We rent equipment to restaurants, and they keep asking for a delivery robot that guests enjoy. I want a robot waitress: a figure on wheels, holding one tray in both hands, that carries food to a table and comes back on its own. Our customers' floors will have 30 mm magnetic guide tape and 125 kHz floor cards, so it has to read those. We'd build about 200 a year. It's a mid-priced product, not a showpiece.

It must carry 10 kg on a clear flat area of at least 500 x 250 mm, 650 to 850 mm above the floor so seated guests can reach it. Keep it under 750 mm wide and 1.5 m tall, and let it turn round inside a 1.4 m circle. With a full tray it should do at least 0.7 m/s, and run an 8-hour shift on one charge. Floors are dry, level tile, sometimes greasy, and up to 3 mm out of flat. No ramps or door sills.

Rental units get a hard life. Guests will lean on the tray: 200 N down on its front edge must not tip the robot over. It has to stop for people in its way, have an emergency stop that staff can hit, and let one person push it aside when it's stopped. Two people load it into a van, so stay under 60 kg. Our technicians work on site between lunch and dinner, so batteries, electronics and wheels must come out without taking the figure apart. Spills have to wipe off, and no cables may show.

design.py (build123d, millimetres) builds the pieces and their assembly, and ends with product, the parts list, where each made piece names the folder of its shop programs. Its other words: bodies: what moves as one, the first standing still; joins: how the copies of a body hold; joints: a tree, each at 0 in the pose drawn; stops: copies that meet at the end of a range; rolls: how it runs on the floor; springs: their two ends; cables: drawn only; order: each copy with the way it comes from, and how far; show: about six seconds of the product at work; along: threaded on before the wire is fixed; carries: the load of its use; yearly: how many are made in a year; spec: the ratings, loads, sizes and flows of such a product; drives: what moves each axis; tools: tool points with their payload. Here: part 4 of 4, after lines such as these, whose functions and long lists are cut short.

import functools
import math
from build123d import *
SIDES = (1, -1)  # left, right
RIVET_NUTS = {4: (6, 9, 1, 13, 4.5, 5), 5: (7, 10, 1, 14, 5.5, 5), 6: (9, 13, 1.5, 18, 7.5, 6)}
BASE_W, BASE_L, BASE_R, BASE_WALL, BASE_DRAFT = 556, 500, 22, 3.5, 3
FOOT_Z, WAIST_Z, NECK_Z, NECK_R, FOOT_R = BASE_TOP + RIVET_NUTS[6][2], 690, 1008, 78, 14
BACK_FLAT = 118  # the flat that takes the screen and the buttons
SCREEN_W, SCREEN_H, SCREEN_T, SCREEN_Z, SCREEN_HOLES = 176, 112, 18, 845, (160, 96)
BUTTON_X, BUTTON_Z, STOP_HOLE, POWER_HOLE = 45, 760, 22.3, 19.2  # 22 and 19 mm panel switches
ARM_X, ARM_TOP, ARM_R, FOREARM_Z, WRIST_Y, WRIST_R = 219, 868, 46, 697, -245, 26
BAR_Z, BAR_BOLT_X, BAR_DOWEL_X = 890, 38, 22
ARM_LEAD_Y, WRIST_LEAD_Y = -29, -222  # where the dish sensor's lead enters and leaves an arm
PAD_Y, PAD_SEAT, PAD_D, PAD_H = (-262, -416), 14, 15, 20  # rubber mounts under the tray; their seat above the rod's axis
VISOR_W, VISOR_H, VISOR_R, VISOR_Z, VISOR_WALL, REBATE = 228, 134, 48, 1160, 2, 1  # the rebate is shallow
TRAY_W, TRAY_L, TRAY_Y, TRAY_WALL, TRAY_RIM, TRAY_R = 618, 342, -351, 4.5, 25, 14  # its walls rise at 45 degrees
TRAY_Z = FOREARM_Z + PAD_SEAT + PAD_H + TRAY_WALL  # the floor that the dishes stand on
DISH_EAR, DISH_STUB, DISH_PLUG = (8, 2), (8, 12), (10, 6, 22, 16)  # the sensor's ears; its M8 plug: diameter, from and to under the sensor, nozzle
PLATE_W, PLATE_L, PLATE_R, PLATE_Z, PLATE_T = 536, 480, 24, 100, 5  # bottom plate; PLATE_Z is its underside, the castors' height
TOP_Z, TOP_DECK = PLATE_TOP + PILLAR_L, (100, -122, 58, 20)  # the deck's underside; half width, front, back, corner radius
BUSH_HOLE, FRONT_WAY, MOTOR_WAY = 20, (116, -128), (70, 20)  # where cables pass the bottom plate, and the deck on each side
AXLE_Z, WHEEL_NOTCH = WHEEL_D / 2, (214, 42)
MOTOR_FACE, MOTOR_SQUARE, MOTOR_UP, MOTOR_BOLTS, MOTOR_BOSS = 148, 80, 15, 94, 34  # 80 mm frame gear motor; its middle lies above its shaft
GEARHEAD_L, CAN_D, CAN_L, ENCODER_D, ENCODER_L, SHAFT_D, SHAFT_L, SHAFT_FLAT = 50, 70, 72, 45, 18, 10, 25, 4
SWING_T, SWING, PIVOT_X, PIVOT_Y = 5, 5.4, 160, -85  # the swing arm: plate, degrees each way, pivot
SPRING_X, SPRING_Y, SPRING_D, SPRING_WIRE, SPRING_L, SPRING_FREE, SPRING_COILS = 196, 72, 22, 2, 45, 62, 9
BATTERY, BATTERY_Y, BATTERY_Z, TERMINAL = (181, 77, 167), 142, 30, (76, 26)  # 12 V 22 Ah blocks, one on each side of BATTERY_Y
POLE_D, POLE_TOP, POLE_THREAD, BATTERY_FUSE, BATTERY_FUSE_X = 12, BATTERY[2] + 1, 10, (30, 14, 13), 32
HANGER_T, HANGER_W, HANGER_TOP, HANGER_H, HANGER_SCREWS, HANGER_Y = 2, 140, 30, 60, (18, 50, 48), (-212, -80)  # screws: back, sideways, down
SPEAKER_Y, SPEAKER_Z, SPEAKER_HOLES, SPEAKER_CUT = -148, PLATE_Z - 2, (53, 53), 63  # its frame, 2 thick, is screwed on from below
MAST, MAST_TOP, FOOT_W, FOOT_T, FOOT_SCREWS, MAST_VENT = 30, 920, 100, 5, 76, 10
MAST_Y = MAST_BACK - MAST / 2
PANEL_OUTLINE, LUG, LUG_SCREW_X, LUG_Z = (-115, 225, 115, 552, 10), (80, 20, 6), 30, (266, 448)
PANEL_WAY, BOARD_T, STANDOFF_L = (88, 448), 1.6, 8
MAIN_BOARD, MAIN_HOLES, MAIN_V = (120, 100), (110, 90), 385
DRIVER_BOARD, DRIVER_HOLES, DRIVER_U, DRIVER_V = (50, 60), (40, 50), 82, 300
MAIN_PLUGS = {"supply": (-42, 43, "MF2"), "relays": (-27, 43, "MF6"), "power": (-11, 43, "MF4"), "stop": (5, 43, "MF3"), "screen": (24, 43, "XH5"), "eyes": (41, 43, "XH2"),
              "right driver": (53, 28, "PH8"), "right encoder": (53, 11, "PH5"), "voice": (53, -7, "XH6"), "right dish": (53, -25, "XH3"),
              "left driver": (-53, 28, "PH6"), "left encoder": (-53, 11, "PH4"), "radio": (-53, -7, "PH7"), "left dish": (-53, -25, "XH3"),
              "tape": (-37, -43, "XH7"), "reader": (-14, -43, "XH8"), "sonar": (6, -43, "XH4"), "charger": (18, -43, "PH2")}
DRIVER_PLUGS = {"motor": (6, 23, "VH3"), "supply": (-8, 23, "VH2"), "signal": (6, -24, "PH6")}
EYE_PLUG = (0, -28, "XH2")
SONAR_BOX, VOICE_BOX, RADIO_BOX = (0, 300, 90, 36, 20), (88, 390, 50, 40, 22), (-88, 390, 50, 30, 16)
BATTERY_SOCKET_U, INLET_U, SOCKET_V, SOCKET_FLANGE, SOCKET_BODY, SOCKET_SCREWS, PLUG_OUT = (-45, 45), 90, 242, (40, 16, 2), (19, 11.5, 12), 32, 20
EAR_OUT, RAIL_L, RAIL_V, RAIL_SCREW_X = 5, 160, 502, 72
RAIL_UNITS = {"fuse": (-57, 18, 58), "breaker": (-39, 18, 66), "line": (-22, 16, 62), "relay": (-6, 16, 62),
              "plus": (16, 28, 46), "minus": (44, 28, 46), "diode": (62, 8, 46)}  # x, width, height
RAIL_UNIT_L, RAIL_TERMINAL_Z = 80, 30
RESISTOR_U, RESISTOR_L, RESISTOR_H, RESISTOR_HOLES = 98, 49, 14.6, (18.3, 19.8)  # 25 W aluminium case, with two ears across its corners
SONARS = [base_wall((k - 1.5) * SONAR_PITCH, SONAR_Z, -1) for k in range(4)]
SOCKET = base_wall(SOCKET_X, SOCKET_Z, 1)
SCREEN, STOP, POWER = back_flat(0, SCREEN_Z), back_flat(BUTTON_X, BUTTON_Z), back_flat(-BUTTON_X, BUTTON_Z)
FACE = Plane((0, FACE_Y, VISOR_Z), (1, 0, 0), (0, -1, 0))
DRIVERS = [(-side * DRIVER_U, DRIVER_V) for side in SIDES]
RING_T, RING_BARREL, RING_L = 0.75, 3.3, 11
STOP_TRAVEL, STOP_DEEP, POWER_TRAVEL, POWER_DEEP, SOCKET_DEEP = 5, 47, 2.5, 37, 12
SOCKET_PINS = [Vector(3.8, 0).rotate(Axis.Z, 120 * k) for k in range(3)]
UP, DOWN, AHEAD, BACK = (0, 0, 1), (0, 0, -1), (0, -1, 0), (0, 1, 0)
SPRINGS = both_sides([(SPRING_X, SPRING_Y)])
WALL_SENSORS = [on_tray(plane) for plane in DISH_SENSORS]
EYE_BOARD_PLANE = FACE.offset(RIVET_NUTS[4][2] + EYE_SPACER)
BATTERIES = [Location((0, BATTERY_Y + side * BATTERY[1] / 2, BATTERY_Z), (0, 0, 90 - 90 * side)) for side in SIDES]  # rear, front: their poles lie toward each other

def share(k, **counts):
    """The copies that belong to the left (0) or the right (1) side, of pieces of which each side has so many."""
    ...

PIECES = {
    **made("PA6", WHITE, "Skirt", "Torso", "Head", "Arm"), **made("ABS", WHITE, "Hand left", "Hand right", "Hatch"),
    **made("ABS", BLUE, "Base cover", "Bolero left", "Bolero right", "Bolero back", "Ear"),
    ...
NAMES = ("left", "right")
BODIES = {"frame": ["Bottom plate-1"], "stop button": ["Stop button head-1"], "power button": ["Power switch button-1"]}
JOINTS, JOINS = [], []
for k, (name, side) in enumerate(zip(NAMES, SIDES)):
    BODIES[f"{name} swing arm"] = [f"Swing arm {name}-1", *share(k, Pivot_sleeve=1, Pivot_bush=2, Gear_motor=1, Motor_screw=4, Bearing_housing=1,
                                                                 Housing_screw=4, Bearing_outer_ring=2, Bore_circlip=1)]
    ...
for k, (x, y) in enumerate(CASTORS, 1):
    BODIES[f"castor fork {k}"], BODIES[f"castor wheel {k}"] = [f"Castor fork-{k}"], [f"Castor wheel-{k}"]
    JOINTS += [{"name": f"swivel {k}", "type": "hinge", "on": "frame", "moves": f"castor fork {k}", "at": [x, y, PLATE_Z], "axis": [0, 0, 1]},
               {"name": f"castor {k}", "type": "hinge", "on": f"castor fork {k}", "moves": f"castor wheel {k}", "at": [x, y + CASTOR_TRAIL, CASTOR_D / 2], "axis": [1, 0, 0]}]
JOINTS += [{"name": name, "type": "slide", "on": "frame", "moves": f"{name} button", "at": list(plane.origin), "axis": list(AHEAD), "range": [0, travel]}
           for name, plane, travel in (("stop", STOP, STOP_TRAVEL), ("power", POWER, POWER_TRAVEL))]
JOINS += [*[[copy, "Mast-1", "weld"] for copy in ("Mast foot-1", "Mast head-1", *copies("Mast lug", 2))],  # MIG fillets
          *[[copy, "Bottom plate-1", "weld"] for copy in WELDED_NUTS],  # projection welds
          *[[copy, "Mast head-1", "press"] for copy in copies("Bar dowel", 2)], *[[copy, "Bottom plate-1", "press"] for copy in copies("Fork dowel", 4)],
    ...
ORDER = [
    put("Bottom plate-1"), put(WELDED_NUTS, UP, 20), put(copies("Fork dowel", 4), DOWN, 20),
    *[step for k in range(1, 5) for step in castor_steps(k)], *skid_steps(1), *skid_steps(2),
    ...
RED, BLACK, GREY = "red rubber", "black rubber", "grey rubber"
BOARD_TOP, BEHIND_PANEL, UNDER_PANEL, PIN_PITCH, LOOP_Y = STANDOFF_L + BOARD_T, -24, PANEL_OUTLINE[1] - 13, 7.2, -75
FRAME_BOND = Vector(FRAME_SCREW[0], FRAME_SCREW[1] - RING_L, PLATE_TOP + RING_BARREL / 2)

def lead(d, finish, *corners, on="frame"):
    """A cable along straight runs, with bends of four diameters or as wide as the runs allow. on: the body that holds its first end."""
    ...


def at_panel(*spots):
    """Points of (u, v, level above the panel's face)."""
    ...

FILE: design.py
def plug(name, level, across=0):
    """In from that level onto a plug of the main board."""
    x, y, _ = MAIN_PLUGS[name]
    return at_panel(*[(x + across, MAIN_V + y, out) for out in (level, BOARD_TOP)])

def driver_plug(k, name, level, across=0):
    (u, v), (x, y, _) = DRIVERS[k], DRIVER_PLUGS[name]
    return at_panel(*[(u - x + across, v - y, out) for out in (level, BOARD_TOP)])


def terminal(name, end, out, across=0, level=RAIL_TERMINAL_Z):
    """From a terminal at the lower (-1) or upper (1) end of a unit on the rail, and so far out."""
    return at_panel(*[(RAIL_UNITS[name][0] + across, RAIL_V + end * (RAIL_UNIT_L / 2 + by), level) for by in (0, out)])


def through_panel(side, place, level):
    """From that level through the bush on the robot's left (1) or right. Place 0 is its middle; 1 to 6 lie round it."""
    r, angle = 5.4 * (place > 0), math.radians(60 * place)
    return at_panel(*[(-side * (PANEL_WAY[0] + r * math.cos(angle)), PANEL_WAY[1] + r * math.sin(angle), out) for out in (level, BEHIND_PANEL)])


def behind_socket(u, out=BEHIND_PANEL):
    return at_panel((u, SOCKET_V, -SOCKET_BODY[2]), (u, SOCKET_V, out))


def before_socket(u):
    return at_panel((u, SOCKET_V, PLUG_OUT + 40), (u, SOCKET_V, PLUG_OUT))


def up_the_mast(name, side, place, level, y, top):
    """From a plug of the main board through the panel, and up the mast's side."""
    x = side * (MAST / 2 + 2.5)
    return [*plug(name, level)[::-1], *through_panel(side, place, level), (x, MAST_Y + y, PANEL_OUTLINE[3]), (x, MAST_Y + y, top)]


def battery_leads(k):
    """From the poles to the battery's plug; the fuse lies on the lid, next to the plus pole."""
    lid, u, level, lug_end = Plane(BATTERIES[k]), BATTERY_SOCKET_U[k], POLE_TOP + RING_BARREL / 2, TERMINAL[0] - RING_L
    fuse_in, fuse_out = (BATTERY_FUSE_X + end * BATTERY_FUSE[0] / 2 for end in SIDES)

    def along(*spots):
        return [lid.from_local_coords((x, -TERMINAL[1], level + up)) for x, up in spots]

    return [lead(4, RED, *along((lug_end, 0), (fuse_in, 0))),
            lead(4, RED, *along((fuse_out, 0), (fuse_out - 14, 2), (fuse_out - 14, 28)), *before_socket(u - PIN_PITCH / 2)),
            lead(4, BLACK, *along((-lug_end, 0), (20 - lug_end, 0), (20 - lug_end, 28)), *before_socket(u + PIN_PITCH / 2))]


def side_leads(k, side):
    """The leads of motor and encoder lie in a loop under the deck, which lets the drive down by 120."""
    name, (way_x, way_y), seat = NAMES[k], MOTOR_WAY, WALL_SENSORS[k]
    can_x, cap_x, arm_x = MOTOR_FACE - GEARHEAD_L - CAN_L + 16, MOTOR_FACE - GEARHEAD_L - CAN_L - 5, side * ARM_X
    d, _, far, nozzle = DISH_PLUG
    return [
        lead(5, BLACK, (side * can_x, 0, AXLE_Z + MOTOR_UP + CAN_D / 2), (side * can_x, 0, 135), (side * can_x, LOOP_Y, 145), (side * (way_x + 3), LOOP_Y, 160),
             (side * (way_x + 3), way_y, 160), (side * (way_x + 3), way_y, UNDER_PANEL), *driver_plug(k, "motor", 34), on=f"{name} swing arm"),
        lead(4, GREY, (side * cap_x, 0, AXLE_Z + MOTOR_UP + ENCODER_D / 2), (side * cap_x, 0, 150), (side * cap_x, LOOP_Y, 170), (side * (way_x - 3), LOOP_Y, 170),
             (side * (way_x - 3), way_y, 170), (side * (way_x - 3), way_y, UNDER_PANEL),
             *at_panel((-side * (way_x - 3), DRIVER_V, 50)), *plug(f"{name} encoder", 50), on=f"{name} swing arm"),
        lead(3, GREY, *driver_plug(k, "signal", 32)[::-1], *plug(f"{name} driver", 32)),
        lead(3, RED, *terminal("relay", -1, 14, -5 * side, 38), *at_panel((-side * 70, MAIN_V, 44)), *driver_plug(k, "supply", 44, 2)),
        lead(3, BLACK, *terminal("minus", -1, 14, -4 - 4 * side, 38), *at_panel((-side * 76, MAIN_V, 56)), *driver_plug(k, "supply", 56, -2)),
        lead(3, GREY, *up_the_mast(f"{name} dish", side, 1, 40, -8, BAR_Z - 20), (side * 70, -32, BAR_Z), (side * 140, -20, BAR_Z), (side * 190, -20, BAR_Z),
             (arm_x, ARM_LEAD_Y, BAR_Z), (arm_x, ARM_LEAD_Y, FOREARM_Z + 45), (arm_x, -45, FOREARM_Z + 14), (arm_x, WRIST_LEAD_Y + 13, FOREARM_Z + 14),
             (arm_x, WRIST_LEAD_Y - 7, TRAY_Z - TRAY_WALL - 2), (side * 255, PAD_Y[0], FOREARM_Z + 22),
             *[seat.from_local_coords((0, -by, d / 2 - far)) for by in (nozzle + 14, nozzle)])]


# Supply rails
#   24 V: each battery has a 20 A fuse at its plus pole, boots on both poles and a keyed plug. The two sockets are wired in series,
#       and feed the plus and minus blocks through fuse 15 A and breaker 10 A; the minus block is bonded to the bottom plate
#   29 V, 3 A from a charger outside: from two poles of the GX16 socket to the blocks, through a diode that keeps the bare pins dead.
#       The charger's plug bridges the third pole to minus. That pole leads to the main board, where it shorts the bases of both
#       relays' transistors and tells the processor: no drive is possible while the plug is in, whether the charger is on or off
#   24 V motor rail, 6.2 A at most: from the plus block through the NO contacts of line relay and motor relay, in series, to both driver boards, on 1.5 mm2 leads.
#       The main board feeds both coils through the stop button's NC contact, so the stop button cuts both drives, even if one contact has welded.
#       The motor relay closes first, and the main board fills the drivers' capacitors through 100 ohm; the line relay closes 0.2 s later, on 1.5 V.
#       The processor reads the voltage behind each contact, and won't start again if either stays up when its relay has dropped.
#       The motor relay's NC contact lays the rail on the braking resistor: through the bridges' diodes it stops the robot in 0.4 m.
#       It is made for level floors, and has no holding brake, so that staff can push it aside
#   24 V logic, 1.5 A: from the blocks to the main board, through the power button and a cut-off that sheds every load under 22.2 V, until the pack is back
#       at 23.6 V. The board's converters give
#   12 V, 1 A for tape sensor, card reader, sonar controller, voice module, screen, eyes and dish sensors, and 5 V, 0.5 A for processor, encoders and radio
# Each motor (1.5 A rated, 3.1 A at the driver's limit) hangs on its driver board, which brakes it by shorting it, and reports current and faults:
# the processor stops both wheels on a fault of either, or after 2 s at the limit. Each encoder,
# driver, sensor and module has its own plug on the main board; the sonar heads plug into their controller, the loudspeaker into the voice module.
# The leads of sonar heads and charging socket ride in the body, and are plugged in through the hatch once it stands on the chassis.
# Each lead that climbs the mast has a keyed in-line plug behind the screen; those plugs, spare length and ties are left out
CABLES = [
    *battery_leads(0), *battery_leads(1),
    lead(4, BLACK, *behind_socket(BATTERY_SOCKET_U[0] + PIN_PITCH / 2, -52), *behind_socket(BATTERY_SOCKET_U[1] - PIN_PITCH / 2, -52)[::-1]),
    *[lead(4, colour, *behind_socket(u - side * PIN_PITCH / 2, -30), *through_panel(side, 4, 22)[::-1], *terminal(name, -1, 19, across, 22)[::-1])
      for name, colour, side, u, across in (("fuse", RED, 1, BATTERY_SOCKET_U[0], 0), ("minus", BLACK, -1, BATTERY_SOCKET_U[1], 2))],
    lead(3, RED, *terminal("fuse", 1, 16, -2), *terminal("breaker", 1, 16, 3)[::-1]),
    lead(3, RED, *terminal("breaker", -1, 14, 0, 14), *terminal("plus", -1, 14, -8, 14)[::-1]),
    lead(3, RED, *terminal("plus", 1, 22, -8, 38), *terminal("line", 1, 22, -5, 38)[::-1]),
    lead(3, RED, *terminal("line", 1, 14, 3), *terminal("relay", 1, 14, 5)[::-1]),
    lead(3, RED, *terminal("diode", 1, 16), *terminal("plus", 1, 16, 8)[::-1]),
    lead(3, RED, *terminal("relay", 1, 26, -5, 14), *at_panel((RESISTOR_U, RAIL_V + 66, RESISTOR_H / 2), (RESISTOR_U, RAIL_V + RESISTOR_L / 2, RESISTOR_H / 2))),
    lead(3, BLACK, *terminal("minus", 1, 12, 10, 14), *at_panel((74, RAIL_V + 52, 20), (74, RAIL_V - 37, 20), (RESISTOR_U, RAIL_V - 37, RESISTOR_H / 2),
                                                                (RESISTOR_U, RAIL_V - RESISTOR_L / 2, RESISTOR_H / 2))),
    *[step for pin, (colour, across, place, level, ending) in zip(SOCKET_PINS, (
        (RED, 4, 3, 30, terminal("diode", -1, 14)), (BLACK, -4, 5, 14, terminal("minus", -1, 19, 10, 14)), (GREY, 0, 6, 46, plug("charger", 46)[::-1]))) for step in (
        lead(3, colour, *[SOCKET.offset(-BASE_WALL - SOCKET_DEEP - by).from_local_coords(pin) for by in (0, 30)], (-118 - across, 120, 170), *before_socket(INLET_U + across)),
        lead(3, colour, *behind_socket(INLET_U + across), *through_panel(-1, place, level)[::-1], *ending[::-1]))],
    *[lead(2.5, colour, *terminal(name, -1, out, across, 26), *plug("supply", 26, pin)) for name, colour, out, across, pin in (("plus", RED, 20, 4, -1.3), ("minus", BLACK, 25, -10, 1.3))],
    *[lead(3, GREY, *terminal(name, -1, 18, 0, 21), *plug("relays", 21, pin)) for name, pin in (("line", -2), ("relay", 2))],  # each: the coil's pair, and the contact's output
    lead(2.5, BLACK, *terminal("minus", 1, 34, -6), *at_panel((122, RAIL_V + 74, 30), (122, UNDER_PANEL, 30)), FRAME_BOND + Vector(0, -34, 14), FRAME_BOND + Vector(0, -14, 0), FRAME_BOND),
    *side_leads(0, 1), *side_leads(1, -1),
    *[lead(3, BLACK, wall.offset(-20).origin, wall.offset(-50).origin, (x, -150, UNDER_PANEL), *at_panel((-x, UNDER_PANEL, 13), (-x, SONAR_BOX[1] - SONAR_BOX[3] / 2, 13)))
      for wall, x in zip(SONARS, (-26, -20, 20, 26))],
    *[lead(4, GREY, *at_panel((*box[:2], box[4]), (*box[:2], 38)), *plug(name, 38)) for name, box in (("sonar", SONAR_BOX), ("voice", VOICE_BOX), ("radio", RADIO_BOX))],
    *[lead(4, GREY, (half, y, PLATE_Z - HANGER_SCREWS[2]), (half + 20, y, PLATE_Z - HANGER_SCREWS[2]), (FRONT_WAY[0] + across, FRONT_WAY[1], PLATE_Z - 34),
           (FRONT_WAY[0] + across, FRONT_WAY[1], TOP_Z - 20), *at_panel(*[(-FRONT_WAY[0] - across, v, out) for v, out in ((UNDER_PANEL, -30), (UNDER_PANEL, level), (MAIN_V - 50, level))]),
           *plug(name, level))
      for name, half, y, across, level in (("tape", 90, HANGER_Y[0] - 8, 3, 38), ("reader", 60, HANGER_Y[1] - 10, -3, 62))],
    lead(3, GREY, (-5, SPEAKER_Y + 28, SPEAKER_Z + 21), (-50, SPEAKER_Y + 20, SPEAKER_Z + 21), (-FRONT_WAY[0], FRONT_WAY[1], 150),
         *at_panel((122, UNDER_PANEL, -30), (122, UNDER_PANEL, 12), (122, VOICE_BOX[1], 12), (VOICE_BOX[0] + VOICE_BOX[3] / 2, VOICE_BOX[1], 12))),
    lead(4, GREY, *up_the_mast("screen", -1, 2, 34, 6, SCREEN_Z), (-MAST / 2 - 2.5, 50, SCREEN_Z), (0, 90, SCREEN_Z), (0, BACK_FLAT + RIVET_NUTS[4][2], SCREEN_Z)),
    *[lead(4, GREY, *up_the_mast(name, 1, place, level, y, z), (MAST / 2 + 2.5, 0, z), (plane.origin.X, 44, BUTTON_Z), plane.offset(-deep).origin)
      for name, place, level, y, z, plane, deep in (("stop", 2, 50, 6, BUTTON_Z, STOP, STOP_DEEP), ("power", 0, 32, 0, BUTTON_Z + 20, POWER, POWER_DEEP))],
    lead(4, GREY, *up_the_mast("eyes", -1, 0, 52, 0, MAST_TOP + 20), (0, 0, NECK_Z - 20), (0, 0, VISOR_Z), FACE.offset(10).origin,
         EYE_BOARD_PLANE.from_local_coords((*EYE_PLUG[:2], -10)), EYE_BOARD_PLANE.from_local_coords(EYE_PLUG[:2])),
]

product = {
    "name": "Restaurant delivery robot", "yearly": 200, "pieces": PIECES, "bodies": BODIES, "joins": JOINS, "joints": JOINTS,
    "stops": [{"joint": f"{name} suspension", "at": at, "between": [f"Swing arm {name}-1", f"{stop} stop-{k + 1}"]}
              for k, name in enumerate(NAMES) for at, stop in ((SWING, "Bump"), (-SWING, "Droop"))],
    "springs": [{"copy": f"Spring-{k + 1}", "from": ["frame", [*at, PLATE_Z]], "to": [f"{NAMES[k]} swing arm", [*at, PLATE_Z - SPRING_L]]} for k, at in enumerate(SPRINGS)],
    "rolls": {"along": list(AHEAD), "wheels": [*[[f"{name} wheel", f"Tread-{k + 1}"] for k, name in enumerate(NAMES)], *[[f"castor {k}", f"Castor wheel-{k}"] for k in range(1, 5)]]},
    "drives": [{"joint": f"{name} wheel", "by": share(k, Gear_motor=1, Motor_shaft=1), "rated": 1.47, "peak": 2.9, "speed": 900} for k, name in enumerate(NAMES)],
    "tools": [{"on": "Tray-1", "at": [0, TRAY_Y, TRAY_Z], "payload_kg": 10}], "carries": [{"on": ["Tray-1"], "newtons": 100}],
    "cables": CABLES, "order": ORDER,
    "show": [{"move": {"power": POWER_TRAVEL}, "seconds": 0.3}, {"light": True, "seconds": 0.4}, {"move": {"roll": 900}, "seconds": 2.5},
             *[{"move": {f"{name} suspension": angle for name in NAMES}, "seconds": 0.4} for angle in (SWING, 0)],
             {"move": {f"swivel {k}": 180 for k in range(1, 5)}, "seconds": 0.8}, {"move": {"roll": 0}, "seconds": 2.5}],
    # 60 W while it speeds up; cruising takes about 35 W, which is half of the batteries' 530 Wh in eight hours
    "spec": {"grams": 50000, "volts": 24, "watts": 60, "run_hours": 8},
}
